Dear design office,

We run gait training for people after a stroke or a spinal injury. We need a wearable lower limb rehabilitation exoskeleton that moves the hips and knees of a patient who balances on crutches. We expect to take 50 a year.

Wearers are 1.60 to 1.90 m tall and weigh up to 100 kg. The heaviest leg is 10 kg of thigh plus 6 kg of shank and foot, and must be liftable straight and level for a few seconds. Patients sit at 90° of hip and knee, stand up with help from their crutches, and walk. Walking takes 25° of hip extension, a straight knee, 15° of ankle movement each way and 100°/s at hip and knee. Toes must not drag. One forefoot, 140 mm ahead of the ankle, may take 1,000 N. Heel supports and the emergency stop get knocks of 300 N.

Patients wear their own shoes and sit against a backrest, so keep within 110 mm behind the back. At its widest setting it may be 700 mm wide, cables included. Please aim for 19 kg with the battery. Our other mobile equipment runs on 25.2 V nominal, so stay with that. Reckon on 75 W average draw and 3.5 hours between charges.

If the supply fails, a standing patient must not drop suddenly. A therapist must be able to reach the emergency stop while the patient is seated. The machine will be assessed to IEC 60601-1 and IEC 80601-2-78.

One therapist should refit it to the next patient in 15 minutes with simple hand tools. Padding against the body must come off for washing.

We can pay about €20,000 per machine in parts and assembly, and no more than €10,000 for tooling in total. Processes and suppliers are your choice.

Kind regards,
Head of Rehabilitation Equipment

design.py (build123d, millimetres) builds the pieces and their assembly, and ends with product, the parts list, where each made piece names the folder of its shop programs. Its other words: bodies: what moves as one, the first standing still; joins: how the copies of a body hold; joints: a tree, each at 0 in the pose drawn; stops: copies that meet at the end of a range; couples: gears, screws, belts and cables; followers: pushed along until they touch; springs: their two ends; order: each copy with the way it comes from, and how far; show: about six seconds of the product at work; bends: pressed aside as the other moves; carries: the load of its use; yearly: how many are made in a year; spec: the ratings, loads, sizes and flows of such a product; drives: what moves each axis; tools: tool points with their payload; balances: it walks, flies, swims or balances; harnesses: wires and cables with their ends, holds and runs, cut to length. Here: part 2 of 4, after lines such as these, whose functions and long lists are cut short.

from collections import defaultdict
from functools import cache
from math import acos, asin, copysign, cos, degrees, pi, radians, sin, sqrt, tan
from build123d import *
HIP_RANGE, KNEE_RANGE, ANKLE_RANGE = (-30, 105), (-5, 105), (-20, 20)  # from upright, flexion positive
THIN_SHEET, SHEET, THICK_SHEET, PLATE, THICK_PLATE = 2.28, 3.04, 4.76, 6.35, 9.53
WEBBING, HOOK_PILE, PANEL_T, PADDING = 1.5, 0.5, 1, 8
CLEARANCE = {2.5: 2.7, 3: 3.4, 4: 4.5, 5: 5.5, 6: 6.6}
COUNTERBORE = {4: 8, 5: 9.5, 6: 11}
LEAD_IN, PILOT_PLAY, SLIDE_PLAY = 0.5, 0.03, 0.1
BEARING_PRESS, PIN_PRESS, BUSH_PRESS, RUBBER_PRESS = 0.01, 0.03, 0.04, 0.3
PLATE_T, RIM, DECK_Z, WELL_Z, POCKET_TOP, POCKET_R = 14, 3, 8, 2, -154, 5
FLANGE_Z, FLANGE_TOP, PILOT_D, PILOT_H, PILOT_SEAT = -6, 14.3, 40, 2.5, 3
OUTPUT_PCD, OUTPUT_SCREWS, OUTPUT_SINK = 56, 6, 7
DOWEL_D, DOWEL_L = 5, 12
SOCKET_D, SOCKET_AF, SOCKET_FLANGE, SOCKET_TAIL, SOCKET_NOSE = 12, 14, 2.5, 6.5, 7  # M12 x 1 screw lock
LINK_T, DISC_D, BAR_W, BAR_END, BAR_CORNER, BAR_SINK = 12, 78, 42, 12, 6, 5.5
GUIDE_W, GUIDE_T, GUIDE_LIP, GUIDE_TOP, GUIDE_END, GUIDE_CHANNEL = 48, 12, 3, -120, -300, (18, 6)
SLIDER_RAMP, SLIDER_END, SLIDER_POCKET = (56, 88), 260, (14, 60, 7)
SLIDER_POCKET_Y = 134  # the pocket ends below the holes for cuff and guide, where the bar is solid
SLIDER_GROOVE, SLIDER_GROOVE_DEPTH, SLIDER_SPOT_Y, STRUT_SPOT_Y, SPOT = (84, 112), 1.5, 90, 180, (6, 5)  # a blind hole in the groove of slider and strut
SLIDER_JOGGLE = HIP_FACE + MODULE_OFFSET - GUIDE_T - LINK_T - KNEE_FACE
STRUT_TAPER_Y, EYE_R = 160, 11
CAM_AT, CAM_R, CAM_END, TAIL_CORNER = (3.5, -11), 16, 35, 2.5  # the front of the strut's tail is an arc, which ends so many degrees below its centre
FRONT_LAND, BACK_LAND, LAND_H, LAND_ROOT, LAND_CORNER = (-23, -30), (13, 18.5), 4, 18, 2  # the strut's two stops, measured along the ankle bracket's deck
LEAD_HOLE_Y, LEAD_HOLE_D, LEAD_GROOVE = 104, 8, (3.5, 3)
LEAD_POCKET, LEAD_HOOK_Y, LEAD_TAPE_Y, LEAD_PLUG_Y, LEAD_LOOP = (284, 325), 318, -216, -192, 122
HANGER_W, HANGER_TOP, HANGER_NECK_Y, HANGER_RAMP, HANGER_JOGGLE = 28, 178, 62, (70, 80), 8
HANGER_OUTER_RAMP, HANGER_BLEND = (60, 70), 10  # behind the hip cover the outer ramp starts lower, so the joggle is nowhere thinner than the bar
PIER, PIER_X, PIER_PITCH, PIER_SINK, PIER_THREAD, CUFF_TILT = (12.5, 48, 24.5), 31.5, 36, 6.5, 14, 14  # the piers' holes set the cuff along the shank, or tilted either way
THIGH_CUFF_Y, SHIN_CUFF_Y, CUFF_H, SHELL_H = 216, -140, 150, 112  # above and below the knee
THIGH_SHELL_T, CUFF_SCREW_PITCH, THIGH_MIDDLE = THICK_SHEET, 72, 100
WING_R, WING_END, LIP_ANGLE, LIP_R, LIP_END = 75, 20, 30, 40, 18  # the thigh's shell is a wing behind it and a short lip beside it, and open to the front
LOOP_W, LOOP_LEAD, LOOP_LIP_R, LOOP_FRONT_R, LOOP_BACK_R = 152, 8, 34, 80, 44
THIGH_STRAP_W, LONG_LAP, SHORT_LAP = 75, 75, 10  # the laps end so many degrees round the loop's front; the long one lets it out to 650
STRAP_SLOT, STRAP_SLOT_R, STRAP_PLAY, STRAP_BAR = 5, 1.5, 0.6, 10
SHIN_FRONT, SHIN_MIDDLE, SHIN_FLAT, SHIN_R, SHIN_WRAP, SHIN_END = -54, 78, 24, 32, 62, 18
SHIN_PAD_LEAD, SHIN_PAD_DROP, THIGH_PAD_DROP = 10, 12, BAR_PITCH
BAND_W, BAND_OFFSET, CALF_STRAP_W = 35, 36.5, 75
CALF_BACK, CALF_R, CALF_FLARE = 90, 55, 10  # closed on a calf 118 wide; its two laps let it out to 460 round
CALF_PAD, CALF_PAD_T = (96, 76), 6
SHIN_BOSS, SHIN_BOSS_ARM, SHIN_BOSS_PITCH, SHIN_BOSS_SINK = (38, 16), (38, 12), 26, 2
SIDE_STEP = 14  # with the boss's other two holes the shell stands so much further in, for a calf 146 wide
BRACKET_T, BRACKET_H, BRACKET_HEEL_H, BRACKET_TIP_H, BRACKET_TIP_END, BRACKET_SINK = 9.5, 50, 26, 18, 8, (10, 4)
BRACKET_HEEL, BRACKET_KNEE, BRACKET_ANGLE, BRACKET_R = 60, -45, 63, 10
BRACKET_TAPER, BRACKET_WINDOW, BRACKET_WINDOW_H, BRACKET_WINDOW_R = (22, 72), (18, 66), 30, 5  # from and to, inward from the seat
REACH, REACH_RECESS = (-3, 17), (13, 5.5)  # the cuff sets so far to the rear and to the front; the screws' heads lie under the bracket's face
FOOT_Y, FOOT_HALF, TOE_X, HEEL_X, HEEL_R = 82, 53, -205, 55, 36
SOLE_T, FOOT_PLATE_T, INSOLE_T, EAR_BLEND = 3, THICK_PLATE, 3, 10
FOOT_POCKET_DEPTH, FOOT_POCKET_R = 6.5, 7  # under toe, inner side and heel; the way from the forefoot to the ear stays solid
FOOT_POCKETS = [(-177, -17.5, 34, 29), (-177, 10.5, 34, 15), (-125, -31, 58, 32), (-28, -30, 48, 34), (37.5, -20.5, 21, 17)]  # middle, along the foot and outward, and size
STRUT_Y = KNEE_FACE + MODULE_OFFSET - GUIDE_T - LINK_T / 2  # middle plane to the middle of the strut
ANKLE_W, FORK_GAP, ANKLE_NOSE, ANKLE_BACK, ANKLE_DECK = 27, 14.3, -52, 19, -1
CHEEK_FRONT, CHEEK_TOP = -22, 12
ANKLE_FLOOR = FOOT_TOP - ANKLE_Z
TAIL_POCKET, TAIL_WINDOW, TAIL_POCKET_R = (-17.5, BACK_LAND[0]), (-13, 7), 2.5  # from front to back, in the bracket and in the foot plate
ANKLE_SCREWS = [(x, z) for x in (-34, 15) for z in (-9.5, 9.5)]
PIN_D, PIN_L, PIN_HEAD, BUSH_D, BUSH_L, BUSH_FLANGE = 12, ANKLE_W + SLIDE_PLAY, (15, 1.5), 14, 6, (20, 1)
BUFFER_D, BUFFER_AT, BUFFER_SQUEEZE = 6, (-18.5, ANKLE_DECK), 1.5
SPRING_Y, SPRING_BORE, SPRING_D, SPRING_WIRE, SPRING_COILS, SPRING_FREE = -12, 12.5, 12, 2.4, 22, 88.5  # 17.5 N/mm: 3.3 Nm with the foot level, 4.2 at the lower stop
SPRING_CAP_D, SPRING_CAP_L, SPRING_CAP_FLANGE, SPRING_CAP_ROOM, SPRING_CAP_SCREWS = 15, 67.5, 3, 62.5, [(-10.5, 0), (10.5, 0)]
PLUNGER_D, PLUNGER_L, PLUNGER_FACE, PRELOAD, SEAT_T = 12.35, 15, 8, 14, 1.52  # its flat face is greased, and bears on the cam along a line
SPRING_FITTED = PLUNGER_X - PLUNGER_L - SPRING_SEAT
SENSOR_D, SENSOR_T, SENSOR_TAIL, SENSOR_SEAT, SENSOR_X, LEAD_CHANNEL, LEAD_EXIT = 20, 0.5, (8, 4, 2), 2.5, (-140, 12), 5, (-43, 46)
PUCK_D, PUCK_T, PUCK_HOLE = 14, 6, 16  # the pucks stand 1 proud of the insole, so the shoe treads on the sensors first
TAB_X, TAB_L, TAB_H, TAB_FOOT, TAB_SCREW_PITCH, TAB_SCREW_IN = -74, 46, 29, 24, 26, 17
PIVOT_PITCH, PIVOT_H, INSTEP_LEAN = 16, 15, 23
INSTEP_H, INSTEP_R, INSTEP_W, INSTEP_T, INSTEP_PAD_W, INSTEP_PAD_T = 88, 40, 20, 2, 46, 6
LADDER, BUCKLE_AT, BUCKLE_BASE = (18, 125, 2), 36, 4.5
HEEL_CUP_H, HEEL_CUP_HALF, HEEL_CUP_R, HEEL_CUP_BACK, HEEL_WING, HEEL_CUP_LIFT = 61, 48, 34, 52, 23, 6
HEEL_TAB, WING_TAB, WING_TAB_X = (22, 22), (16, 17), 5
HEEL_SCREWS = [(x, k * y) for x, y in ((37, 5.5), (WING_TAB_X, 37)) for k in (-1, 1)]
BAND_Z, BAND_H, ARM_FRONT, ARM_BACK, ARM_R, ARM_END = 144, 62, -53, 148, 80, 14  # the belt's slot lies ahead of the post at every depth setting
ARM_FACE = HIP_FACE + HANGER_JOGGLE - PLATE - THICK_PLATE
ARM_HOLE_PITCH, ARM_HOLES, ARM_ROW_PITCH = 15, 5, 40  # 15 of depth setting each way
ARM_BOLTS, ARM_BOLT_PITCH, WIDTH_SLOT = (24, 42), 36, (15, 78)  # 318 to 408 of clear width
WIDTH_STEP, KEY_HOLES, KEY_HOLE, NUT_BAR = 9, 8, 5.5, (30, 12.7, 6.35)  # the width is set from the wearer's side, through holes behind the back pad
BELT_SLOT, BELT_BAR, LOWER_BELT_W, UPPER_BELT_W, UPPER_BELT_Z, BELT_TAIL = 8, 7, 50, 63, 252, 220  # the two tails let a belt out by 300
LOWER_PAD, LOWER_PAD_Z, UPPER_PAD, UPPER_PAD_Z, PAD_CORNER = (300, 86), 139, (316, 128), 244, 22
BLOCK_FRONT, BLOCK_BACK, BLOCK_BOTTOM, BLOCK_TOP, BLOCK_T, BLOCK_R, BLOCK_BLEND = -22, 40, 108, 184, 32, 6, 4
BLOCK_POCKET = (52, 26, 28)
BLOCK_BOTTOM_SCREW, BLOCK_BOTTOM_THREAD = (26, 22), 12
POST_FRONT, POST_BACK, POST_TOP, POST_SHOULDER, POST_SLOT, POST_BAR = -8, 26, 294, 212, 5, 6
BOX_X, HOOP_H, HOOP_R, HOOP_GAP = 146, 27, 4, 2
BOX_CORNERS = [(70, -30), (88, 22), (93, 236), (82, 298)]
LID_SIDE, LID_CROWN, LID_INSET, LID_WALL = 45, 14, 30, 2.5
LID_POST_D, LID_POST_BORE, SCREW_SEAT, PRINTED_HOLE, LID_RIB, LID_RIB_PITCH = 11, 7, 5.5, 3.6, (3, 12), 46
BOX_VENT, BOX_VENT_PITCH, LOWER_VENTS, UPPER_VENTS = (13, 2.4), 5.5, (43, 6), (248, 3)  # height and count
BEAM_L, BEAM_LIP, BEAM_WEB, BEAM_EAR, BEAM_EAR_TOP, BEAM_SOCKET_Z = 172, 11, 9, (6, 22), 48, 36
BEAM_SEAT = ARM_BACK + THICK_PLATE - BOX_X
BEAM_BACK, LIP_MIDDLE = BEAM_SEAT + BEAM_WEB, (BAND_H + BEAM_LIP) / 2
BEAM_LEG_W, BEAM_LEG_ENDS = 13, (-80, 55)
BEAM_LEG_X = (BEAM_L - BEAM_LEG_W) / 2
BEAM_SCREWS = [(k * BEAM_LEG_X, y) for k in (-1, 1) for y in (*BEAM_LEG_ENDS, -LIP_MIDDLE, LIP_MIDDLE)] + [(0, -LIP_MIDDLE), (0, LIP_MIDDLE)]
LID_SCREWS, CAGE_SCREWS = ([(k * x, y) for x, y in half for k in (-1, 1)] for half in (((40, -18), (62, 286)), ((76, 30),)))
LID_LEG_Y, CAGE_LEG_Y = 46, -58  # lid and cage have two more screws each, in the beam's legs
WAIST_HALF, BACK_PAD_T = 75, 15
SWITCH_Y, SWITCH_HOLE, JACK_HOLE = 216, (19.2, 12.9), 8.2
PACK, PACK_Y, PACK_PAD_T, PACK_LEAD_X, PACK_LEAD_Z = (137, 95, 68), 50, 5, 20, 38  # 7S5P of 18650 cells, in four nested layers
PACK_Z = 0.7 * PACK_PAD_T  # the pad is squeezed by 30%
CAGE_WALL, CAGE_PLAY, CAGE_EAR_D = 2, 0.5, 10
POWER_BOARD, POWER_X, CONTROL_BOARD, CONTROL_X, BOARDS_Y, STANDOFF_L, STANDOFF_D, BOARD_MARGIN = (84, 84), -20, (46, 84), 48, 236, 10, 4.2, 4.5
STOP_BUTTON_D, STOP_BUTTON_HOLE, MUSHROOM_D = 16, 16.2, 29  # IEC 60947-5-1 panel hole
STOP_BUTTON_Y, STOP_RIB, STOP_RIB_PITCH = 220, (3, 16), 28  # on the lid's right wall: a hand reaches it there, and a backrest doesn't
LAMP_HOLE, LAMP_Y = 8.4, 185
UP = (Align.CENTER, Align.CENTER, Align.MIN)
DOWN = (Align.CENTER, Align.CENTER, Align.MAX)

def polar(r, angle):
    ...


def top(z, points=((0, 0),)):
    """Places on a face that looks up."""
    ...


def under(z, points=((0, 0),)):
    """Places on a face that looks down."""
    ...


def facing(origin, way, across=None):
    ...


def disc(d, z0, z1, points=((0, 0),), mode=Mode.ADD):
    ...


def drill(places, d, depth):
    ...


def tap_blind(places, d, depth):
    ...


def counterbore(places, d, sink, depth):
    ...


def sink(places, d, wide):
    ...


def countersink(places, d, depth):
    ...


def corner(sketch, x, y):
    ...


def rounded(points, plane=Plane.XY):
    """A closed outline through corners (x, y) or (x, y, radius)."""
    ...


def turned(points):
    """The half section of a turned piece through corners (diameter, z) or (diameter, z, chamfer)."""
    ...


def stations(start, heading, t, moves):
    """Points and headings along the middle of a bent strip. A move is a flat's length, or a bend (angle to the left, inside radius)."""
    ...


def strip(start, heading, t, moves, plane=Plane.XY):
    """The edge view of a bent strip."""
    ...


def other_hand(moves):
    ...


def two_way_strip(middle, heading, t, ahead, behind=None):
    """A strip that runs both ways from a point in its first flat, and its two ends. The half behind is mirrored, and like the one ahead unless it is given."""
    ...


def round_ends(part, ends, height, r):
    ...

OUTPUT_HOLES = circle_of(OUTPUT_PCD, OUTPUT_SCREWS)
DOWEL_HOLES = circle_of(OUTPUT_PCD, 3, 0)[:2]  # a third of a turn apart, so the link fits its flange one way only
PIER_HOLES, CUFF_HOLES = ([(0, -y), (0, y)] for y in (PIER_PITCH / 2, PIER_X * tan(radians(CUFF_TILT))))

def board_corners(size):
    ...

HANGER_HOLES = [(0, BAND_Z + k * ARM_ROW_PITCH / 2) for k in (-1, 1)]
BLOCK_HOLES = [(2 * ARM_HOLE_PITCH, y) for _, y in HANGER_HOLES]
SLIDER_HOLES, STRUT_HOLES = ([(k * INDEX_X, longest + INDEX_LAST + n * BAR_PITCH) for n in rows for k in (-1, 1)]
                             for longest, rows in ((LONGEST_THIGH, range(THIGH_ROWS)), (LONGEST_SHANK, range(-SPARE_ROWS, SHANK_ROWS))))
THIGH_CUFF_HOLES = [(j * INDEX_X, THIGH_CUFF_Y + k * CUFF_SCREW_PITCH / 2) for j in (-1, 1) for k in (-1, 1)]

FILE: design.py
def joggle(inner, outer, rise, end, *blend):
    """The side view of a link whose bar stands further out than its disc, with a ramp on each face. blend: the radius of its two hollow corners, if they have one."""
    return rounded([(-DISC_D, 0), (inner[0], 0), (inner[1], rise, *blend), (end + 1, rise),
                    (end + 1, rise + LINK_T), (outer[1], rise + LINK_T), (outer[0], LINK_T, *blend), (-DISC_D, LINK_T)], Plane.YZ)


def output_holes():
    counterbore(under(0, OUTPUT_HOLES), 6, OUTPUT_SINK, LINK_T)
    drill(top(LINK_T), PILOT_D, PILOT_SEAT)
    sink(top(LINK_T), PILOT_D, PILOT_D + 2 * LEAD_IN)
    drill(top(LINK_T, DOWEL_HOLES), DOWEL_D + SLIDE_PLAY, DOWEL_L / 2)  # the pilot centres the link, and the dowels only clock it


def make_hip_hanger():
    half, r = (HANGER_W - SLIDE_PLAY) / 2, DISC_D / 2
    reach = sqrt(half ** 2 + HANGER_NECK_Y ** 2)
    touch = polar(r, degrees(acos(half / reach) - acos(r / reach)))
    with BuildPart() as hanger:
        with BuildSketch() as outline:
            with BuildLine():
                Polyline((touch.X, touch.Y), (half, HANGER_NECK_Y), (half, HANGER_TOP), (-half, HANGER_TOP), (-half, HANGER_NECK_Y), (-touch.X, touch.Y))
                ThreePointArc((-touch.X, touch.Y), (0, -r), (touch.X, touch.Y))
            make_face()
            fillet([corner(outline, x, HANGER_NECK_Y) for x in (-half, half)], 30)
            fillet(outline.vertices().group_by(Axis.Y)[-1], BAR_CORNER)
        extrude(amount=LINK_T + HANGER_JOGGLE)
        extrude(joggle(HANGER_RAMP, HANGER_OUTER_RAMP, HANGER_JOGGLE, HANGER_TOP, HANGER_BLEND), DISC_D, both=True, mode=Mode.INTERSECT)
        output_holes()
        drill(top(LINK_T + HANGER_JOGGLE, HANGER_HOLES), CLEARANCE[6], LINK_T)
    return hanger.part


def make_thigh_slider():
    end, rise, half = SLIDER_END, SLIDER_JOGGLE, (BAR_W - SLIDE_PLAY) / 2
    with BuildPart() as slider:
        with BuildSketch() as outline:
            Circle(DISC_D / 2)
            Rectangle(2 * half, end, align=(Align.CENTER, Align.MIN))
            fillet([corner(outline, x, DISC_D / 2) for x in (-half, half)], 15)
            fillet(outline.vertices().group_by(Axis.Y)[-1], BAR_CORNER)
        extrude(amount=LINK_T + rise)
        extrude(joggle(SLIDER_RAMP, SLIDER_RAMP, rise, end), DISC_D, both=True, mode=Mode.INTERSECT)
        with BuildSketch(Plane.XY.offset(LINK_T + rise)):
            with Locations((0, SLIDER_POCKET_Y)):
                SlotOverall(SLIDER_POCKET[1], SLIDER_POCKET[0], rotation=90)
        extrude(amount=-SLIDER_POCKET[2], mode=Mode.SUBTRACT)
        with BuildSketch(Plane.XY.offset(LINK_T + rise)):
            SlotCenterPoint((0, sum(SLIDER_GROOVE) / 2), (0, SLIDER_GROOVE[1]), SLIDER_POCKET[0])
        extrude(amount=-SLIDER_GROOVE_DEPTH, mode=Mode.SUBTRACT)
        drill(top(LINK_T + rise, [(0, SLIDER_SPOT_Y)]), *SPOT)
        output_holes()
        counterbore(under(rise, SLIDER_HOLES), 5, BAR_SINK, LINK_T)
        drill(under(rise, THIGH_CUFF_HOLES), 5, LINK_T)
    return slider.part


def on_deck(angle, x, over=0):
    """The point of the strut that lies over a place on the bracket's deck when the ankle stands at an angle."""
    return tuple(Vector(x, ANKLE_DECK + over).rotate(Axis.Z, -angle))[:2]


def shank_strut(rear):
    """Two lands beside the eye come down flat on the bracket's deck at the ends of the ankle's range. The tail's front flank is the cam of the ankle's spring."""
    (down, up), half, end = ANKLE_RANGE, (BAR_W - SLIDE_PLAY) / 2, STRUT_HOLES[-1][1] + BAR_END
    relief = BUFFER_D / 2 - BUFFER_SQUEEZE
    neck, crest, tip = (Vector(CAM_AT) - polar(CAM_R, a) for a in (-degrees(acos((CAM_AT[0] + EYE_R) / CAM_R)), 0, CAM_END))
    heel = (tip.normalized() * EYE_R).rotate(Axis.Z, degrees(acos(EYE_R / tip.length)))
    root, flank = EYE_R + (half - EYE_R) * LAND_ROOT / STRUT_TAPER_Y, -(EYE_R + (ANKLE_DECK + relief) * sin(radians(up))) / cos(radians(up))
    back = [(*on_deck(down, sqrt(EYE_R ** 2 - ANKLE_DECK ** 2)), LAND_CORNER), on_deck(down, BACK_LAND[1]), (*on_deck(down, BACK_LAND[1], LAND_H), LAND_CORNER), (root, LAND_ROOT, BAR_CORNER)]
    bar = [(half, STRUT_TAPER_Y), (half, end, BAR_CORNER), (-half, end, BAR_CORNER), (-half, STRUT_TAPER_Y)]
    front = [(-root, LAND_ROOT, BAR_CORNER), (*on_deck(up, FRONT_LAND[1], LAND_H), LAND_CORNER), on_deck(up, FRONT_LAND[1]), on_deck(up, FRONT_LAND[0]),
             (*on_deck(up, FRONT_LAND[0] + relief, relief), LAND_CORNER), (*on_deck(up, flank, relief), LAND_CORNER)]
    corners = back + bar + front + [(neck.X, neck.Y, TAIL_CORNER)]
    with BuildPart() as strut:
        with BuildSketch() as outline:
            with BuildLine():
                flanks = Polyline([(rear * p[0], p[1]) for p in corners])
                cam = ThreePointArc(flanks @ 1, (rear * crest.X, crest.Y), (rear * tip.X, tip.Y))
                tail = Line(cam @ 1, (rear * heel.X, heel.Y))
                RadiusArc(tail @ 1, flanks @ 0, -rear * EYE_R)
            make_face()
            for x, y, r in (p for p in corners if len(p) > 2):
                fillet(corner(outline, rear * x, y), r)
            fillet(corner(outline, rear * tip.X, tip.Y), TAIL_CORNER)
        extrude(amount=LINK_T)
        with BuildSketch(Plane.XY.offset(LINK_T)):  # groove and pocket for the sole sensors' lead
            SlotCenterPoint((0, (LEAD_HOLE_Y + LEAD_POCKET[0]) / 2), (0, LEAD_HOLE_Y), LEAD_GROOVE[0])
            SlotCenterPoint((0, sum(LEAD_POCKET) / 2), (0, LEAD_POCKET[1]), GUIDE_CHANNEL[0])
        extrude(amount=-LEAD_GROOVE[1], mode=Mode.SUBTRACT)
        drill(top(LINK_T, [(0, LEAD_HOLE_Y)]), LEAD_HOLE_D, LINK_T)
        drill(top(LINK_T, [(0, STRUT_SPOT_Y)]), *SPOT)
        drill(top(LINK_T), BUSH_D, LINK_T)
        sink(top(LINK_T) + under(0), BUSH_D, BUSH_D + 2 * LEAD_IN)
        counterbore(under(0, STRUT_HOLES), 5, BAR_SINK, LINK_T)
    return strut.part


def make_left_shank_strut():
    return shank_strut(1)


def make_right_shank_strut():
    return shank_strut(-1)


# ================================================================ cuffs
def make_cuff_pier():
    """Two of these stand on the knee's drive plate, and the shin bracket spans the guide and its strut between them; Z points inward."""
    with BuildPart() as pier:
        with BuildSketch():
            RectangleRounded(*PIER[:2], 3)
        extrude(amount=PIER[2])
        counterbore(top(PIER[2], PIER_HOLES), 4, PIER_SINK, PIER[2])
        tap_blind(top(PIER[2], CUFF_HOLES), 6, PIER_THREAD)
    return pier.part


def strap_slots(ends, width, depth):
    """Slots behind the two ends (point, heading) of a shell."""
    for at, heading in ends:
        with BuildSketch(Plane(at - polar(STRAP_BAR + STRAP_SLOT / 2, heading), x_dir=(0, 0, 1), z_dir=polar(1, heading + 90))) as slot:
            RectangleRounded(width + 2 * STRAP_PLAY, STRAP_SLOT, STRAP_SLOT_R)
        extrude(slot.sketch, depth, both=True, mode=Mode.SUBTRACT)


def jog(t, angle=45):
    """Takes webbing to the right, from the far face of a bar t thick back onto its own hook-and-loop face."""
    return [(-angle, WEBBING), (t - HOOK_PILE - 3 * WEBBING * (1 - cos(radians(angle)))) / sin(radians(angle)), (angle, WEBBING)]


def jog_length(t):
    return stations((0, 0), 0, WEBBING, jog(t))[-1][-1][0].X


def cuff_places(holes, y=THIGH_SHELL_T):
    """Holes of the thigh slider, in the frame of its cuff."""
    return [facing((x, y, z - THIGH_CUFF_Y), (0, 1, 0)) for x, z in holes]


def make_thigh_shell():
    """Rides on the slider; the bar screws come out through it."""
    t = THIGH_SHELL_T
    edge, ends = two_way_strip((0, t / 2), 0, t, [BAR_W / 2, (90, WING_R), WING_END], [BAR_W / 2, (LIP_ANGLE, LIP_R), LIP_END])
    with BuildPart() as shell:
        extrude(edge, SHELL_H / 2, both=True)
        round_ends(shell, ends, SHELL_H, 12)
        strap_slots(zip(ends, (180 - LIP_ANGLE, 90)), THIGH_STRAP_W, t)
        countersink(cuff_places(THIGH_CUFF_HOLES), 5, t)
        drill(cuff_places(SLIDER_HOLES), COUNTERBORE[5], t)
    return shell.part


def loop_flats():
    """The straight stretches of the thigh's loop, which goes on from the shell's inner face: at the front, the inner side and the back."""
    front = stations((0, THIGH_SHELL_T), 0, 0, [BAR_W / 2, (LIP_ANGLE, LIP_R), LIP_END + LOOP_LEAD, (90 - LIP_ANGLE, LOOP_LIP_R)])[-1][-1][0]
    return LOOP_W - LOOP_FRONT_R - front.Y, front.X + BAR_W / 2 + WING_R - LOOP_FRONT_R - LOOP_BACK_R, LOOP_W - LOOP_BACK_R - THIGH_SHELL_T - WING_R - WING_END


def make_thigh_pad():
    """Lines the shell, and its two flaps meet on the thigh's inner side. Its key holes serve either way up, for the left and the right leg."""
    (front, side, back), t, turn = loop_flats(), PADDING, 90 - LIP_ANGLE
    tuck = WEBBING / (1 - cos(radians(turn)))
    edge, ends = two_way_strip((0, THIGH_SHELL_T + t / 2), 0, t, [BAR_W / 2, (90, WING_R - t), WING_END + back - WEBBING, (90, LOOP_BACK_R - t), side / 2 - 1],
                               [BAR_W / 2, (LIP_ANGLE, LIP_R - t), LIP_END + LOOP_LEAD, (turn, LOOP_LIP_R - t - tuck), front + tuck * sin(radians(turn)), (90, LOOP_FRONT_R - WEBBING - t), side / 2 - 1])
    key_holes = sorted({(x, y + k * THIGH_PAD_DROP) for x, y in SLIDER_HOLES for k in (-1, 1)})
    with BuildPart() as pad:
        extrude(edge, CUFF_H / 2, both=True)
        round_ends(pad, ends, CUFF_H, 10)
        drill(cuff_places(key_holes, THIGH_SHELL_T + t), COUNTERBORE[5], t)
    return pad.part


def make_thigh_strap():
    """Closes the pad round the thigh, goes out through both slots of the shell and clings to its own back. The short lap, in front, opens the cuff."""
    (front, side, back), t, turn = loop_flats(), THIGH_SHELL_T, 90 - LIP_ANGLE

    def round_bar(lead):
        return [lead + STRAP_BAR, (180, t / 2), STRAP_BAR, *other_hand(jog(t)), lead - jog_length(t)]

    long_end = [side / 2, (-90, LOOP_BACK_R - WEBBING), *round_bar(back), (90, LOOP_BACK_R + HOOK_PILE), side, (LONG_LAP, LOOP_FRONT_R + HOOK_PILE)]
    short_end = [side / 2, (-90, LOOP_FRONT_R - WEBBING), front, (-turn, LOOP_LIP_R - WEBBING), *round_bar(LOOP_LEAD), (turn, LOOP_LIP_R + HOOK_PILE), front, (SHORT_LAP, LOOP_FRONT_R + HOOK_PILE)]
    with BuildPart() as strap:
        extrude(two_way_strip((BAR_W / 2 + WING_R - LOOP_BACK_R - side / 2, LOOP_W - WEBBING / 2), 0, WEBBING, long_end, short_end)[0], THIGH_STRAP_W / 2, both=True)
    return strap.part


SHIN_SHELL_PATH = ((SHIN_FRONT + SHEET / 2, SHIN_MIDDLE), 90, SHEET, [SHIN_FLAT / 2, (-SHIN_WRAP, SHIN_R), SHIN_END])
SHIN_BOSS_HOLES = [(-SHIN_BOSS_PITCH / 2, 0), (SHIN_BOSS_PITCH / 2, 0)]
SHIN_BOSS_PLACE = facing((SHIN_FRONT, SHIN_MIDDLE, 0), (-1, 0, 0), (0, 0, 1))
SHELL_HOLES = [SHIN_BOSS_PLACE * place for place in under(-SHEET, SHIN_BOSS_HOLES)]
SIDE_HOLES = [(0, k * SIDE_STEP) for k in (-1, 0, 1)]
BRACKET_TIP_HOLES = [SHIN_BOSS_PLACE * place for place in top(THICK_PLATE + BRACKET_T, SIDE_HOLES[1:])]
REACH_SLOTS = [[k * PIER_X / cos(radians(CUFF_TILT)) + x for x in REACH] for k in (-1, 1)]


def make_shin_shell():
    edge, ends = two_way_strip(*SHIN_SHELL_PATH)
    with BuildPart() as shell:
        extrude(edge, SHELL_H / 2, both=True)
        round_ends(shell, ends, SHELL_H, 12)
        strap_slots(zip(ends, (SHIN_WRAP - 90, 90 - SHIN_WRAP)), CALF_STRAP_W, SHEET)
        countersink(SHELL_HOLES, 4, SHEET)
    return shell.part


def make_shin_pad():
    tuck = WEBBING / sin(radians(SHIN_WRAP))
    edge, ends = two_way_strip((SHIN_FRONT + SHEET + PADDING / 2, SHIN_MIDDLE), 90, PADDING, [SHIN_FLAT / 2 - tuck, (-SHIN_WRAP, SHIN_R - PADDING), SHIN_END + SHIN_PAD_LEAD])
    with BuildPart() as pad:
        extrude(edge, CUFF_H / 2, both=True)
        round_ends(pad, ends, CUFF_H, PAD_CORNER)
    return pad.part


def make_calf_pad():
    """Lies on the bracket's inner face, over its screws."""
    return belt_pad(CALF_PAD, CALF_PAD_T)


def make_shin_band():
    edge, _ = two_way_strip((SHIN_FRONT - WEBBING / 2, SHIN_MIDDLE), 90, WEBBING, [SHIN_FLAT / 2, (-SHIN_WRAP, SHIN_R + SHEET), 2])
    with BuildPart() as band:
        extrude(edge, BAND_W / 2, both=True)
    return band.part


def make_calf_strap():
    """Passes behind the calf, goes out through the shin shell's slots and clings to its own back."""
    end, heading = stations(*SHIN_SHELL_PATH)[-1][-1]
    lead, r, turn, over_shell, over_itself = SHIN_PAD_LEAD, 4, heading - CALF_FLARE, SHEET + WEBBING, HOOK_PILE + WEBBING
    back = stations(end + polar(over_shell / 2, heading - 90), heading, WEBBING, [lead, (-turn, r), (-90 - CALF_FLARE, CALF_R)])[-1][-1][0]
    flank = (CALF_BACK - back.X) / cos(radians(CALF_FLARE))
    sooner, longer = ((over_shell * a - over_itself * b) / sin(radians(turn)) for a, b in ((cos(radians(turn)), 1), (1, cos(radians(turn)))))
    half = [back.Y + flank * sin(radians(CALF_FLARE)) - SHIN_MIDDLE, (90 + CALF_FLARE, CALF_R), flank, (turn, r), lead + STRAP_BAR,
            (-180, SHEET / 2), STRAP_BAR + lead - sooner, (-turn, r), flank + longer, (-90 - CALF_FLARE, CALF_R + over_itself)]
    with BuildPart() as strap:
        extrude(two_way_strip((CALF_BACK, SHIN_MIDDLE), 90, WEBBING, half)[0], CALF_STRAP_W / 2, both=True)
    return strap.part


def make_shin_boss():
    with BuildPart() as boss:
        with BuildSketch() as outline:
            SlotOverall(*SHIN_BOSS)
            SlotOverall(*SHIN_BOSS_ARM, rotation=90)  # under the bracket's tip
            fillet(outline.vertices().sort_by_distance((0, 0, 0))[:4], 4)
        extrude(amount=THICK_PLATE)
        drill(top(THICK_PLATE, SIDE_HOLES), 5, THICK_PLATE)
        drill(top(THICK_PLATE, SHIN_BOSS_HOLES), 4, THICK_PLATE)
        drill(top(THICK_PLATE, SHIN_BOSS_HOLES), COUNTERBORE[4], SHIN_BOSS_SINK)
    return boss.part


def make_shin_bracket():
    """A wishbone from the piers to the front of the shin; its slots set the reach."""
    t, turns, end = BRACKET_T, (BRACKET_ANGLE, 90 - BRACKET_ANGLE), SHIN_MIDDLE + SIDE_STEP + BRACKET_TIP_END
    first, second = ((BRACKET_R + t / 2) * tan(radians(turn / 2)) for turn in turns)
    run = BRACKET_KNEE - SHIN_FRONT + THICK_PLATE + t / 2
    slant, tip = run / cos(radians(BRACKET_ANGLE)) - first - second, end - t / 2 - run * tan(radians(BRACKET_ANGLE)) - second
    front = [(-1, BRACKET_H / 2), (BRACKET_TAPER[0], BRACKET_H / 2, BRACKET_R), (BRACKET_TAPER[1], BRACKET_TIP_H / 2, BRACKET_R), (end, BRACKET_TIP_H / 2, BRACKET_TIP_END)]
    side = [(2 * SHIN_FRONT, BRACKET_H / 2), (REACH_SLOTS[0][1], BRACKET_H / 2, BRACKET_R), (BRACKET_HEEL, BRACKET_HEEL_H / 2, BRACKET_R)]
    with BuildPart() as bracket:
        extrude(strip((BRACKET_HEEL, t / 2), 180, t, [BRACKET_HEEL - BRACKET_KNEE - first, (-turns[0], BRACKET_R), slant, (-turns[1], BRACKET_R), tip]), BRACKET_H / 2, both=True)
        for half, plane in ((front, Plane.YZ), (side, Plane.XZ)):
            extrude(rounded([(u, -v, *r) for u, v, *r in half] + half[::-1], plane), end, both=True, mode=Mode.INTERSECT)
        window = [(BRACKET_WINDOW[0], -BRACKET_WINDOW_H / 2), (BRACKET_WINDOW[1], 0), (BRACKET_WINDOW[0], BRACKET_WINDOW_H / 2)]
        extrude(rounded([(*at, BRACKET_WINDOW_R) for at in window], Plane.YZ), end, both=True, mode=Mode.SUBTRACT)
        for width, floor in ((CLEARANCE[6], 0), (REACH_RECESS[0], t - REACH_RECESS[1])):
            with BuildSketch(Plane.XZ.offset(-floor)):
                for ends in REACH_SLOTS:
                    SlotCenterPoint((sum(ends) / 2, 0), (ends[1], 0), width)
            extrude(amount=-2 * t, mode=Mode.SUBTRACT)
        drill(BRACKET_TIP_HOLES, CLEARANCE[5], t)
        drill(BRACKET_TIP_HOLES, *BRACKET_SINK)
    return bracket.part


# ================================================================ ankle and foot
SPRING_MOUTH = facing((ANKLE_NOSE, SPRING_Y, 0), (-1, 0, 0), (0, 0, 1))

NOSE_HOLES, NOSE_THREAD = [SPRING_MOUTH * place for place in top(0, SPRING_CAP_SCREWS)], 6.5


def make_ankle_bracket():
    """Origin on the ankle axis, X to the rear, Y up."""
    with BuildPart() as bracket:
        extrude(rounded([(ANKLE_NOSE, ANKLE_FLOOR), (ANKLE_BACK, ANKLE_FLOOR), (ANKLE_BACK, CHEEK_TOP, 6), (CHEEK_FRONT, CHEEK_TOP, 6),
                         (CHEEK_FRONT, ANKLE_DECK, 5), (ANKLE_NOSE, ANKLE_DECK)]), ANKLE_W / 2, both=True)
        with Locations((0, ANKLE_DECK, 0)):
            Box(-2 * ANKLE_NOSE, 2 * CHEEK_TOP, FORK_GAP, align=(Align.CENTER, Align.MIN, Align.CENTER), mode=Mode.SUBTRACT)
        with BuildSketch(Plane.XZ.offset(-ANKLE_DECK)):
            with Locations((sum(TAIL_POCKET) / 2, 0)):
                RectangleRounded(TAIL_POCKET[1] - TAIL_POCKET[0], FORK_GAP, TAIL_POCKET_R)
        extrude(amount=-ANKLE_FLOOR, mode=Mode.SUBTRACT)
        drill(top(ANKLE_W / 2), PIN_D, ANKLE_W)
        sink(top(ANKLE_W / 2) + under(-ANKLE_W / 2), PIN_D, PIN_D + 2 * LEAD_IN)
        drill(top(ANKLE_W / 2, [BUFFER_AT]), BUFFER_D - RUBBER_PRESS, ANKLE_W)
        drill([SPRING_MOUTH], SPRING_BORE, -ANKLE_NOSE)
        tap_blind(NOSE_HOLES, 3, NOSE_THREAD)
        tap_blind([facing((x, ANKLE_FLOOR, z), (0, -1, 0)) for x, z in ANKLE_SCREWS], 4, 12)
    return bracket.part


def ankle_pin_section():
    d = PIN_D - PILOT_PLAY
    return turned([(0, -PIN_HEAD[1]), (PIN_HEAD[0], -PIN_HEAD[1], LEAD_IN), (PIN_HEAD[0], 0), (d, 0), (d, PIN_L, LEAD_IN), (0, PIN_L)])


PIN_THREAD = 11


def make_ankle_pin():
    with BuildPart() as pin:
        revolve(ankle_pin_section(), Axis.Z)
        tap_blind(top(pin.part.bounding_box().max.Z), 5, PIN_THREAD)
    return pin.part


def plunger_section():
    return turned([(0, 0), (PLUNGER_D, 0, 0.3), (PLUNGER_D, PLUNGER_L, (PLUNGER_D - PLUNGER_FACE) / 2), (0, PLUNGER_L)])


def make_plunger():
    with BuildPart() as plunger:
        revolve(plunger_section(), Axis.Z)
    return plunger.part


def make_ankle_spring():
    with BuildPart() as spring:
        disc(SPRING_D, 0, SPRING_FITTED)
        drill(under(0), SPRING_D - 2 * SPRING_WIRE, SPRING_FITTED)
    return spring.part


def make_spring_cap():
    """Origin on the bracket's nose. Its screw sets the spring's preload, and slackens the spring before the cap comes off."""
    with BuildPart() as cap:
        with BuildSketch():
            RectangleRounded(ANKLE_W, SPRING_CAP_D + 1, 3)
        extrude(amount=SPRING_CAP_FLANGE)
        disc(SPRING_CAP_D, 0, SPRING_CAP_L)
        drill(under(0), SPRING_BORE, SPRING_CAP_ROOM)
        drill(top(SPRING_CAP_L), 5, SPRING_CAP_L)
        drill(top(SPRING_CAP_FLANGE, SPRING_CAP_SCREWS), CLEARANCE[3], SPRING_CAP_FLANGE)
    return cap.part


def make_spring_seat():
    with BuildPart() as seat:
        disc(SPRING_D, 0, SEAT_T)
    return seat.part


def toe_corners(inset=0):
    return [(TOE_X + 62, FOOT_HALF - inset, 60 - inset), (TOE_X + inset, 14 - inset / 2, 36 - inset), (TOE_X + inset, inset - FOOT_HALF, 42 - inset)]


def foot_outline(out):
    """out: the sign of Y on the foot's outer side."""
    ear = STRUT_Y - FOOT_Y + ANKLE_W / 2 + 2
    corners = [(HEEL_X, -FOOT_HALF, HEEL_R), (HEEL_X, FOOT_HALF / 2, HEEL_R), (ANKLE_BACK + 3, ear, 4), (ANKLE_NOSE + 1, ear, 4), (ANKLE_NOSE + 1, FOOT_HALF, EAR_BLEND), *toe_corners()]
    return rounded([(x, out * y, r) for x, y, r in corners][::out])


TAB_HOLES = [(TAB_X + j * TAB_SCREW_PITCH / 2, k * (FOOT_HALF - TAB_SCREW_IN)) for j in (-1, 1) for k in (-1, 1)]


def ankle_holes(out):
    return [(x, out * (STRUT_Y - FOOT_Y) + z) for x, z in ANKLE_SCREWS]


def foot_plate(out):
    t = FOOT_PLATE_T
    with BuildPart() as plate:
        extrude(foot_outline(out), t, dir=(0, 0, 1))
        with BuildSketch(Plane.XY.offset(t)):  # seats and lead channels of the heel and toe sensors
            with Locations(*[(x, 0) for x in SENSOR_X]):
                Circle(SENSOR_D / 2 + 0.25)
            SlotCenterPoint((sum(SENSOR_X) / 2, 0), (SENSOR_X[1], 0), LEAD_CHANNEL)
            SlotCenterPoint((LEAD_EXIT[0], out * LEAD_EXIT[1] / 2), (LEAD_EXIT[0], 0), LEAD_CHANNEL)
            with Locations((LEAD_EXIT[0], out * 3)):
                Circle(SENSOR_D / 2)
        extrude(amount=-SENSOR_SEAT, mode=Mode.SUBTRACT)
        with BuildSketch():  # the strut's tail swings through this window
            with Locations((sum(TAIL_WINDOW) / 2, out * (STRUT_Y - FOOT_Y))):
                RectangleRounded(TAIL_WINDOW[1] - TAIL_WINDOW[0], FORK_GAP, TAIL_POCKET_R)
        extrude(amount=t, mode=Mode.SUBTRACT)
        with BuildSketch():
            for x, y, *size in FOOT_POCKETS:
                with Locations((x, out * y)):
                    RectangleRounded(*size, FOOT_POCKET_R)
        extrude(amount=FOOT_POCKET_DEPTH, mode=Mode.SUBTRACT)
        drill(top(t, TAB_HOLES + HEEL_SCREWS), 3, t)
        countersink(under(0, ankle_holes(out)), 4, t)
    return plate.part


def make_left_foot_plate():
    return foot_plate(-1)


def make_right_foot_plate():
    return foot_plate(1)


def make_sole():
    """Turned over for the right foot, as is the insole."""
    with BuildPart() as sole:
        extrude(foot_outline(-1), SOLE_T / 2, both=True)
    return sole.part


def make_insole():
    inset = 2
    side, waist, back = FOOT_HALF - inset, FOOT_HALF - TAB_FOOT - 1, HEEL_CUP_BACK - HEEL_TAB[0] - 1
    flank = [(back, waist, 8), (TAB_X - TAB_L / 2 - 1, waist, 3), (TAB_X - TAB_L / 2 - 1, side, 3)]
    corners = flank + toe_corners(inset) + [(x, -y, r) for x, y, r in flank[::-1]]
    with BuildPart() as insole:
        extrude(rounded([(x, -y, r) for x, y, r in corners[::-1]]), INSOLE_T / 2, both=True)
        drill(top(INSOLE_T / 2, [(x, 0) for x in SENSOR_X]), PUCK_HOLE, INSOLE_T)
    return insole.part


def make_sensor_puck():
    with BuildPart() as puck:
        disc(PUCK_D, 0, PUCK_T)
    return puck.part


PIVOT_HOLES = [facing((k * PIVOT_PITCH / 2, 0, PIVOT_H), (0, -1, 0)) for k in (-1, 1)]
TAB_SCREW_HOLES = top(SHEET, [(k * TAB_SCREW_PITCH / 2, TAB_SCREW_IN) for k in (-1, 1)])


def make_side_tab():
    """Origin on the foot plate under the tab's outer face; the foot of the tab points along Y."""
    t = SHEET
    with BuildPart() as tab:
        extrude(strip((TAB_FOOT, t / 2), 180, t, [TAB_FOOT - 2 * t, (-90, t), TAB_H - 2 * t], Plane.YZ), TAB_L / 2, both=True)
        fillet(tab.edges().filter_by(Axis.Y).group_by(Axis.Z)[-1], 20)
        fillet(tab.edges().filter_by(Axis.Z).group_by(Axis.Y)[-1], 4)
        drill(PIVOT_HOLES, CLEARANCE[5], t)
        countersink(TAB_SCREW_HOLES, 3, t)
    return tab.part


def make_heel_cup():
    """Origin on the foot plate under the ankle axis."""
    t, high = THIN_SHEET, HEEL_CUP_H - HEEL_CUP_LIFT
    edge, ends = two_way_strip((HEEL_CUP_BACK - t / 2, 0), 90, t, [HEEL_CUP_HALF - HEEL_CUP_R - t, (90, HEEL_CUP_R), HEEL_WING])
    with BuildPart() as cup:
        extrude(Pos(0, 0, HEEL_CUP_LIFT) * edge, high, dir=(0, 0, 1))
        fillet(cup.edges().filter_by(Axis.Y).group_by(Axis.X)[0].group_by(Axis.Z)[-1], HEEL_WING - 1)
        fillet(cup.edges().filter_by(Axis.Y).group_by(Axis.X)[0].group_by(Axis.Z)[0], 3)
        extrude(strip((HEEL_CUP_BACK - HEEL_TAB[0], t / 2), 0, t, [HEEL_TAB[0] - 2 * t, (90, t), HEEL_CUP_LIFT - 2 * t], Plane.XZ), HEEL_TAB[1] / 2, both=True)
        for k in (-1, 1):
            extrude(strip((k * (HEEL_CUP_HALF - WING_TAB[0]), t / 2), 90 - 90 * k, t, [WING_TAB[0] - 2 * t, (90 * k, t), HEEL_CUP_LIFT - 2 * t], Plane.YZ.offset(WING_TAB_X)), WING_TAB[1] / 2, both=True)
        countersink(top(t, HEEL_SCREWS), 3, t)
    return cup.part


INSTEP_SPAN = 2 * FOOT_HALF - BUCKLE_BASE - INSTEP_T  # between the strap's inner faces


def make_instep_strap():
    """Origin on the strap's pivot axis in the middle of the foot, X outward, Y up."""
    t, side, end = INSTEP_T, INSTEP_H - INSTEP_R, INSTEP_W / 2
    path = ((-FOOT_HALF - t / 2, -end), 90, t, [side + end, (-90, INSTEP_R), INSTEP_SPAN - 2 * INSTEP_R, (-90, INSTEP_R), side - BUCKLE_AT + end])
    with BuildPart() as strap:
        extrude(strip(*path), INSTEP_W / 2, both=True)
        round_ends(strap, [Vector(path[0]), stations(*path)[-1][-1][0]], INSTEP_W, end - 1)
        drill([facing((-FOOT_HALF, 0, 0), (1, 0, 0))], CLEARANCE[5], t)
        drill([facing((FOOT_HALF - BUCKLE_BASE, BUCKLE_AT, 0), (1, 0, 0))], CLEARANCE[4], t)
    return strap.part


def make_instep_pad():
    t = INSTEP_PAD_T
    edge, ends = two_way_strip((INSTEP_SPAN / 2 - FOOT_HALF, INSTEP_H - t / 2), 0, t, [INSTEP_SPAN / 2 - INSTEP_R, (-90, INSTEP_R - t), 30])
    with BuildPart() as pad:
        extrude(edge, INSTEP_PAD_W / 2, both=True)
        round_ends(pad, ends, INSTEP_PAD_W, PAD_CORNER)
    return pad.part


# ================================================================ pelvis
ARM_INDEX_HOLES = [facing((ARM_HOLE_PITCH * (n - 1), -ARM_FACE, k * ARM_ROW_PITCH / 2), (0, 1, 0)) for n in range(ARM_HOLES) for k in (-1, 1)]
ARM_BOLT_HOLES = [facing((ARM_BACK, -y, k * ARM_BOLT_PITCH / 2), (-1, 0, 0)) for y in ARM_BOLTS for k in (-1, 1)]
NUT_BAR_HOLES = top(NUT_BAR[2], [(y - sum(ARM_BOLTS) / 2, 0) for y in ARM_BOLTS])


def make_side_arm():
    """The left arm, about the band's middle height; turned over it is the right one."""
    t = THICK_PLATE
    path = ((ARM_FRONT, -ARM_FACE - t / 2), 0, t, [ARM_BACK - ARM_R - ARM_FRONT, (90, ARM_R), ARM_FACE - ARM_R - ARM_END])
    with BuildPart() as arm:
        extrude(strip(*path), BAND_H / 2, both=True)
        round_ends(arm, [Vector(path[0]), stations(*path)[-1][-1][0]], BAND_H, 5)
        with BuildSketch(Plane.XZ.offset(ARM_FACE)):
            with Locations((ARM_FRONT + BELT_BAR + BELT_SLOT / 2, 0)):
                RectangleRounded(BELT_SLOT, LOWER_BELT_W + 2, 1)
        extrude(amount=t, mode=Mode.SUBTRACT)
        countersink(ARM_INDEX_HOLES + ARM_BOLT_HOLES, 6, t)
    return arm.part


def make_nut_bar():
    """Slides behind the crossbeam with two of an arm's screws."""
    with BuildPart() as bar:
        Box(*NUT_BAR, align=UP)
        drill(NUT_BAR_HOLES, 6, NUT_BAR[2])
    return bar.part


def make_belt_post():
    """Origin on the hip axis, X to the rear, Y up."""
    with BuildPart() as post:
        with BuildSketch():
            add(rounded([(BLOCK_FRONT, BLOCK_BOTTOM, BLOCK_R), (BLOCK_BACK, BLOCK_BOTTOM, BLOCK_R), (BLOCK_BACK, BLOCK_TOP, 12), (POST_BACK, POST_SHOULDER, 12),
                         (POST_BACK, POST_TOP, 5), (POST_FRONT, POST_TOP, 5), (POST_FRONT, POST_SHOULDER, 12), (BLOCK_FRONT, BLOCK_TOP, 12)]))
            with Locations((POST_FRONT + POST_BAR + POST_SLOT / 2, UPPER_BELT_Z), (POST_BACK - POST_BAR - POST_SLOT / 2, UPPER_BELT_Z)):
                RectangleRounded(POST_SLOT, UPPER_BELT_W + 3, 1.5, mode=Mode.SUBTRACT)
        extrude(amount=PLATE / 2, both=True)
        drill(top(PLATE / 2, HANGER_HOLES + BLOCK_HOLES), CLEARANCE[6], PLATE)
    return post.part


def block_grub_holes(rear):
    return [facing((rear * BLOCK_FRONT, y, LINK_T / 2), (-rear, 0, 0)) for _, y in HANGER_HOLES]


def block_bottom_hole(rear):
    return [facing((rear * BLOCK_BOTTOM_SCREW[0], BLOCK_BOTTOM, BLOCK_BOTTOM_SCREW[1]), (0, -1, 0))]


def clamp_block(rear):
    """Origin on the hip axis and the block's inner face, Y up, Z outward."""
    corners = [(BLOCK_FRONT, BLOCK_BOTTOM), (BLOCK_BACK, BLOCK_BOTTOM), (BLOCK_BACK, BLOCK_TOP), (BLOCK_FRONT, BLOCK_TOP)]
    half = HANGER_W / 2
    with BuildPart() as block:
        extrude(rounded([(rear * x, y, BLOCK_R) for x, y in corners][::rear]), BLOCK_T, dir=(0, 0, 1))
        fillet(block.edges().group_by(Axis.Z)[-1], BLOCK_BLEND)
        extrude(rounded([(-half, 0), (half, 0), (half, HANGER_TOP, POCKET_R), (-half, HANGER_TOP, POCKET_R)]), LINK_T, dir=(0, 0, 1), mode=Mode.SUBTRACT)
        with BuildSketch():
            with Locations((rear * (BLOCK_FRONT + BLOCK_BACK) / 2, BAND_Z)):
                RectangleRounded(*BLOCK_POCKET[:2], 10)
        extrude(amount=BLOCK_POCKET[2], mode=Mode.SUBTRACT)
        tap_blind(under(LINK_T, HANGER_HOLES), 6, 14)
        tap_blind(under(0, [(rear * x, y) for x, y in BLOCK_HOLES]), 6, 16)
        drill(block_grub_holes(rear), 5, -BLOCK_FRONT)
        tap_blind(block_bottom_hole(rear), 6, BLOCK_BOTTOM_THREAD)
    return block.part


def make_left_clamp_block():
    return clamp_block(1)


def make_right_clamp_block():
    return clamp_block(-1)


BEAM_SOCKETS = [facing((k * BEAM_L / 2, 0, BEAM_SOCKET_Z), (k, 0, 0), (0, 1, 0)) for k in (-1, 1)]
LID_FEET, CAGE_FEET = (((0, on_plate), (BEAM_BACK, [(k * BEAM_LEG_X, BAND_Z + y) for k in (-1, 1)])) for on_plate, y in ((LID_SCREWS, LID_LEG_Y), (CAGE_SCREWS, CAGE_LEG_Y)))


def make_crossbeam():
    """In the box's frame, about the band's middle height. The arms slide between its lips."""
    back, edge = BEAM_BACK, BAND_H / 2 + BEAM_LIP
    with BuildPart() as beam:
        with BuildSketch() as outline:
            Rectangle(2 * BEAM_LEG_X, 2 * edge)
            with Locations((-BEAM_LEG_X, sum(BEAM_LEG_ENDS) / 2), (BEAM_LEG_X, sum(BEAM_LEG_ENDS) / 2)):
                SlotCenterToCenter(BEAM_LEG_ENDS[1] - BEAM_LEG_ENDS[0], BEAM_LEG_W, rotation=90)
            fillet([corner(outline, j * (BEAM_L / 2 - BEAM_LEG_W), k * edge) for j in (-1, 1) for k in (-1, 1)], BEAM_LEG_W / 2)
        extrude(amount=back)
        Box(BEAM_L, BAND_H + 0.4, BEAM_SEAT, align=UP, mode=Mode.SUBTRACT)
        with Locations(*top(back, [(k * (BEAM_L - BEAM_EAR[0]) / 2, 0) for k in (-1, 1)])):
            Box(*BEAM_EAR, BEAM_EAR_TOP - back, align=UP)
        with BuildSketch():
            with GridLocations(sum(WIDTH_SLOT), ARM_BOLT_PITCH, 2, 2):
                SlotCenterToCenter(WIDTH_SLOT[1] - WIDTH_SLOT[0], CLEARANCE[6])
        extrude(amount=back, mode=Mode.SUBTRACT)
        tap_blind(under(0, BEAM_SCREWS), 5, 11)
        tap_blind(top(back, [(k * BEAM_LEG_X, y) for k in (-1, 1) for y in (LID_LEG_Y, CAGE_LEG_Y)]), 3, 6)
        drill(BEAM_SOCKETS, SOCKET_D, BEAM_EAR[0])
    return beam.part


def belt(front, reach, bar, through, width):
    """Webbing across the front that goes out through a slot at each side, wraps its bar and closes on itself, one tail over the other."""
    r, clear = WEBBING, 2 * (reach - through) - BELT_TAIL - 10
    to_tail = [reach - through - 1 - jog_length(bar), *jog(bar), through + 1, (90, r), bar - 2 * r, (90, r)]
    lower, upper = [through + BELT_TAIL], [through + clear, *jog(WEBBING + 2 * HOOK_PILE, 20), BELT_TAIL - clear]
    with BuildPart() as webbing:
        extrude(two_way_strip((front + HOOK_PILE + WEBBING / 2, 0), 90, WEBBING, to_tail + lower, to_tail + upper)[0], width / 2, both=True)
    return webbing.part


def make_lower_belt():
    return belt(ARM_FRONT, ARM_FACE + THICK_PLATE, BELT_BAR, THICK_PLATE, LOWER_BELT_W)


def make_upper_belt():
    return belt(POST_FRONT, ARM_FACE + THICK_PLATE + PLATE, POST_BAR, PLATE, UPPER_BELT_W)


def belt_pad(size, t=PADDING):
    with BuildPart() as pad:
        with BuildSketch():
            RectangleRounded(*size, PAD_CORNER)
        extrude(amount=t)
    return pad.part


def make_lower_belt_panel():
    return belt_pad(LOWER_PAD, PANEL_T)


def make_upper_belt_panel():
    return belt_pad(UPPER_PAD, PANEL_T)


def make_lower_belt_pad():
    return belt_pad(LOWER_PAD)


def make_upper_belt_pad():
    return belt_pad(UPPER_PAD)


# ================================================================ rear box
STANDOFF_HOLES = [(centre + x, BOARDS_Y + y) for centre, size in ((POWER_X, POWER_BOARD), (CONTROL_X, CONTROL_BOARD)) for x, y in board_corners(size)]


def box_corners(inset):
    """The right half of the box's outline, from the bottom up, moved in by inset."""
    ring = [Vector(0, BOX_CORNERS[0][1]), *map(Vector, BOX_CORNERS), Vector(0, BOX_CORNERS[-1][1])]
    inward = [Vector(0, 0, 1).cross(b - a).normalized() for a, b in zip(ring, ring[1:])]
    return [p + (m + n) * (inset / (1 + m.dot(n))) for p, m, n in zip(ring[1:], inward, inward[1:])]


def box_outline(z, inset=0, r=HOOP_R + THIN_SHEET):
    half = box_corners(inset)
    return rounded([(p.X, p.Y, r) for p in half] + [(-p.X, p.Y, r) for p in half[::-1]], Plane.XY.offset(z))


def box_wall(side, y, inset=0):
    """A place on the frame's side wall at height y, halfway up the hoop; its X runs along the wall."""
    a, b = next((a, b) for a, b in zip(box_corners(inset), box_corners(inset)[1:]) if a.Y <= y <= b.Y)
    p, run = a + (b - a) * ((y - a.Y) / (b.Y - a.Y)), (b - a).normalized()
    return facing((side * p.X, y, HOOP_H / 2), (side * run.Y, -run.X, 0), (side * run.X, run.Y, 0))


def hoop_edge(corners, end_y):
    """A hoop from the middle of the box's top or bottom, round two corners, to the gap that the arms pass."""
    t = THIN_SHEET
    points = [Vector(0, corners[0].Y), *corners, Vector(box_wall(1, end_y, t / 2).position.X, end_y)]
    runs = [b - a for a, b in zip(points, points[1:])]
    turns = [copysign(a.get_angle(b), a.cross(b).Z) for a, b in zip(runs, runs[1:])]
    cuts = [0, *((HOOP_R + t / 2) * tan(radians(abs(a)) / 2) for a in turns), 0]
    flats = [run.length - a - b for run, a, b in zip(runs, cuts, cuts[1:])]
    return two_way_strip(points[0], 0, t, [flats[0], (turns[0], HOOP_R), flats[1], (turns[1], HOOP_R), flats[2]])[0]


def box_vents(y, count):
    for side in (-1, 1):
        with BuildSketch(Plane(box_wall(side, y))) as vents:
            with GridLocations(BOX_VENT_PITCH, 0, count, 1):
                SlotOverall(*BOX_VENT, rotation=90)
        extrude(vents.sketch, 2 * THIN_SHEET, both=True, mode=Mode.SUBTRACT)


def make_lower_hoop():
    with BuildPart() as hoop:
        extrude(hoop_edge(box_corners(THIN_SHEET / 2)[:2], BAND_Z - BAND_H / 2 - HOOP_GAP), HOOP_H, dir=(0, 0, 1))
        box_vents(*LOWER_VENTS)
    return hoop.part


def make_upper_hoop():
    with BuildPart() as hoop:
        extrude(hoop_edge(box_corners(THIN_SHEET / 2)[:1:-1], BAND_Z + BAND_H / 2 + HOOP_GAP), HOOP_H, dir=(0, 0, 1))
        box_vents(*UPPER_VENTS)
        with Locations(box_wall(-1, SWITCH_Y)):
            Box(*SWITCH_HOLE, 4 * THIN_SHEET, mode=Mode.SUBTRACT)
        drill([box_wall(1, SWITCH_Y)], JACK_HOLE, 2 * THIN_SHEET)
    return hoop.part


def waist_notches(z, half):
    with BuildSketch(Plane.XY.offset(z)) as notches:
        with Locations((-2 * half, BAND_Z), (2 * half, BAND_Z)):
            RectangleRounded(2 * half, BAND_H + 2 * HOOP_GAP, HOOP_R)
    return notches.sketch


def make_back_plate():
    with BuildPart() as plate:
        extrude(box_outline(0), -SHEET)
        extrude(waist_notches(0, BEAM_L / 2), -SHEET, mode=Mode.SUBTRACT)
        drill(top(0, [(x, BAND_Z + y) for x, y in BEAM_SCREWS]), CLEARANCE[5], SHEET)
        drill(top(0, STANDOFF_HOLES + LID_SCREWS + CAGE_SCREWS), STANDOFF_D, SHEET)
        drill(top(0, [(j * (WIDTH_SLOT[0] + n * WIDTH_STEP), BAND_Z + k * ARM_BOLT_PITCH / 2) for j in (-1, 1) for k in (-1, 1) for n in range(KEY_HOLES)]), KEY_HOLE, SHEET)
    return plate.part


def make_back_pad():
    with BuildPart() as pad:
        extrude(box_outline(-SHEET, 1, PAD_CORNER), -BACK_PAD_T)
        extrude(waist_notches(-SHEET, WAIST_HALF), -BACK_PAD_T, mode=Mode.SUBTRACT)
    return pad.part


LID_TOP = HOOP_H + LID_SIDE + LID_CROWN
STOP_PLACE = Pos(0, 0, (HOOP_H + LID_SIDE) / 2) * box_wall(1, STOP_BUTTON_Y)


@cache
def lid_body(wall):
    shoulder, r = HOOP_H + LID_SIDE - 0.6 * wall, HOOP_R + THIN_SHEET - wall
    with BuildPart() as body:
        extrude(box_outline(HOOP_H, wall, r), shoulder - HOOP_H)
        loft([box_outline(shoulder, wall, r), box_outline(LID_TOP - wall, LID_INSET + 0.2 * wall, r)], ruled=True)
    return body.part


def make_rear_lid():
    outside, room = lid_body(0), lid_body(LID_WALL)
    with BuildPart() as lid:
        add(outside)
        add(room, mode=Mode.SUBTRACT)
        with BuildPart() as posts:
            disc(LID_POST_D, HOOP_H, LID_TOP, [at for _, points in LID_FEET for at in points])
            with Locations((0, BAND_Z, LID_TOP)), GridLocations(0, LID_RIB_PITCH, 1, 2):  # these ribs take the push of a backrest
                Box(2 * BEAM_L, *LID_RIB, align=DOWN)
            with Locations(Pos(0, 0, LID_CROWN / 2) * STOP_PLACE), GridLocations(STOP_RIB_PITCH, 0, 2, 1):  # and these the blow on the stop button
                Box(STOP_RIB[0], LID_SIDE + LID_CROWN, STOP_RIB[1], align=DOWN)
            add(lid_body(LID_WALL / 2), mode=Mode.INTERSECT)
        for z, points in LID_FEET:
            disc(LID_POST_D, z, HOOP_H, points)
            drill(top(LID_TOP, points), LID_POST_BORE, LID_TOP - z - SCREW_SEAT)
            drill(top(z + SCREW_SEAT, points), PRINTED_HOLE, SCREW_SEAT)
        with BuildSketch(Plane.YZ):  # the leg cables' sockets look out through these notches
            with Locations((BAND_Z, HOOP_H)):
                RectangleRounded(BEAM_EAR[1] + 2, 2 * (BEAM_EAR_TOP + 1 - HOOP_H), 3)
        extrude(amount=BEAM_L, both=True, mode=Mode.SUBTRACT)
        drill([STOP_PLACE], STOP_BUTTON_HOLE, LID_WALL)
        drill(top(LID_TOP, [(0, LAMP_Y)]), LAMP_HOLE, LID_WALL)
    return lid.part


def make_battery_cage():
    """Holds the pack down on its foam pad."""
    room, high = (PACK[0] + 2 * CAGE_PLAY, PACK[1] + 2 * CAGE_PLAY), PACK[2] + PACK_Z
    middle = Plane.XY.shift_origin((0, PACK_Y, 0))
    with BuildPart() as cage:
        with BuildSketch(middle):
            RectangleRounded(room[0] + 2 * CAGE_WALL, room[1] + 2 * CAGE_WALL, 6)
        extrude(amount=high + CAGE_WALL)
        chamfer(cage.edges().group_by(Axis.Z)[-1], 1.5)
        for z, (_, (x, y)) in CAGE_FEET:
            with BuildSketch(Plane.XY.offset(z)):
                SlotCenterPoint((0, y), (x, y), CAGE_EAR_D)
            extrude(amount=SCREW_SEAT)
        with BuildSketch(middle):
            RectangleRounded(*room, 4)
        extrude(amount=high, mode=Mode.SUBTRACT)
        with BuildSketch(middle):
            with GridLocations(room[0] / 2, 0, 2, 1):
                RectangleRounded(room[0] / 2 - 20, room[1] - 20, 8)
        extrude(amount=high + CAGE_WALL, mode=Mode.SUBTRACT)
        with Locations(*top(0, [(k * PACK_LEAD_X, PACK_Y + room[1] / 2) for k in (-1, 1)])):  # ways for the leads
            Box(20, 4 * CAGE_WALL, PACK_LEAD_Z + 6, align=UP, mode=Mode.SUBTRACT)
        for z, points in CAGE_FEET:
            drill(top(z + SCREW_SEAT, points), PRINTED_HOLE, SCREW_SEAT)
    return cage.part


def make_battery_pad():
    with BuildPart() as pad:
        with BuildSketch():
            RectangleRounded(PACK[0] - 8, PACK[1] - 8, 4)
        extrude(amount=PACK_PAD_T)
    return pad.part


# ================================================================ bought parts
HEADS = {"ISO4762": {3: 5.5, 4: 7, 5: 8.5, 6: 10}, "ISO7380": {2.5: 4.7, 3: 5.7, 4: 7.6, 5: 9.5, 6: 10.5}}
HEX_KEYS = {"ISO4762": {3: 2.5, 4: 3, 5: 4, 6: 5}, "ISO7380": {2.5: 1.5, 3: 2, 4: 2.5, 5: 3, 6: 4}, "ISO10642": {3: 2, 4: 2.5, 5: 3, 6: 4}, "ISO4026": {4: 2, 5: 2.5}}
SCREWS = {
    "Output screw": ("ISO4762", 6, 14), "Ring screw": ("ISO7380", 4, 20), "Flexspline screw": ("ISO4762", 4, 20), "Spline screw": ("ISO4762", 3, 18),
    "Motor screw": ("ISO4762", 4, 8), "Mount screw": ("ISO4762", 4, 10), "Pulley set screw": ("ISO4026", 4, 5), "Encoder screw": ("ISO7380", 2.5, 6),
    "Driver screw": ("ISO4762", 3, 12), "Cover screw": ("ISO10642", 3, 20), "Guide screw": ("ISO10642", 5, 12), "Bar screw": ("ISO4762", 5, 16),
    "Pier screw": ("ISO4762", 4, 25), "Cuff screw": ("ISO10642", 5, 16), "Bracket screw": ("ISO7380", 5, 16), "Shell screw": ("ISO10642", 4, 10),
    "Ankle screw": ("ISO10642", 4, 20), "Pin screw": ("ISO7380", 5, 10), "Preload screw": ("ISO4026", 5, 20), "Tab screw": ("ISO10642", 3, 10),
    "Cap screw": ("ISO7380", 3, 8), "Strap screw": ("ISO7380", 4, 6), "Hanger screw": ("ISO10642", 6, 40), "Block screw": ("ISO10642", 6, 30),
    "Block set screw": ("ISO4026", 5, 8), "Arm screw": ("ISO10642", 6, 25), "Back plate screw": ("ISO7380", 5, 12), "Board screw": ("ISO7380", 3, 8),
    "Box screw": ("ISO7380", 3, 10), "Block bottom screw": ("ISO4762", 6, 10), "Reach screw": ("ISO7380", 6, 16),
}
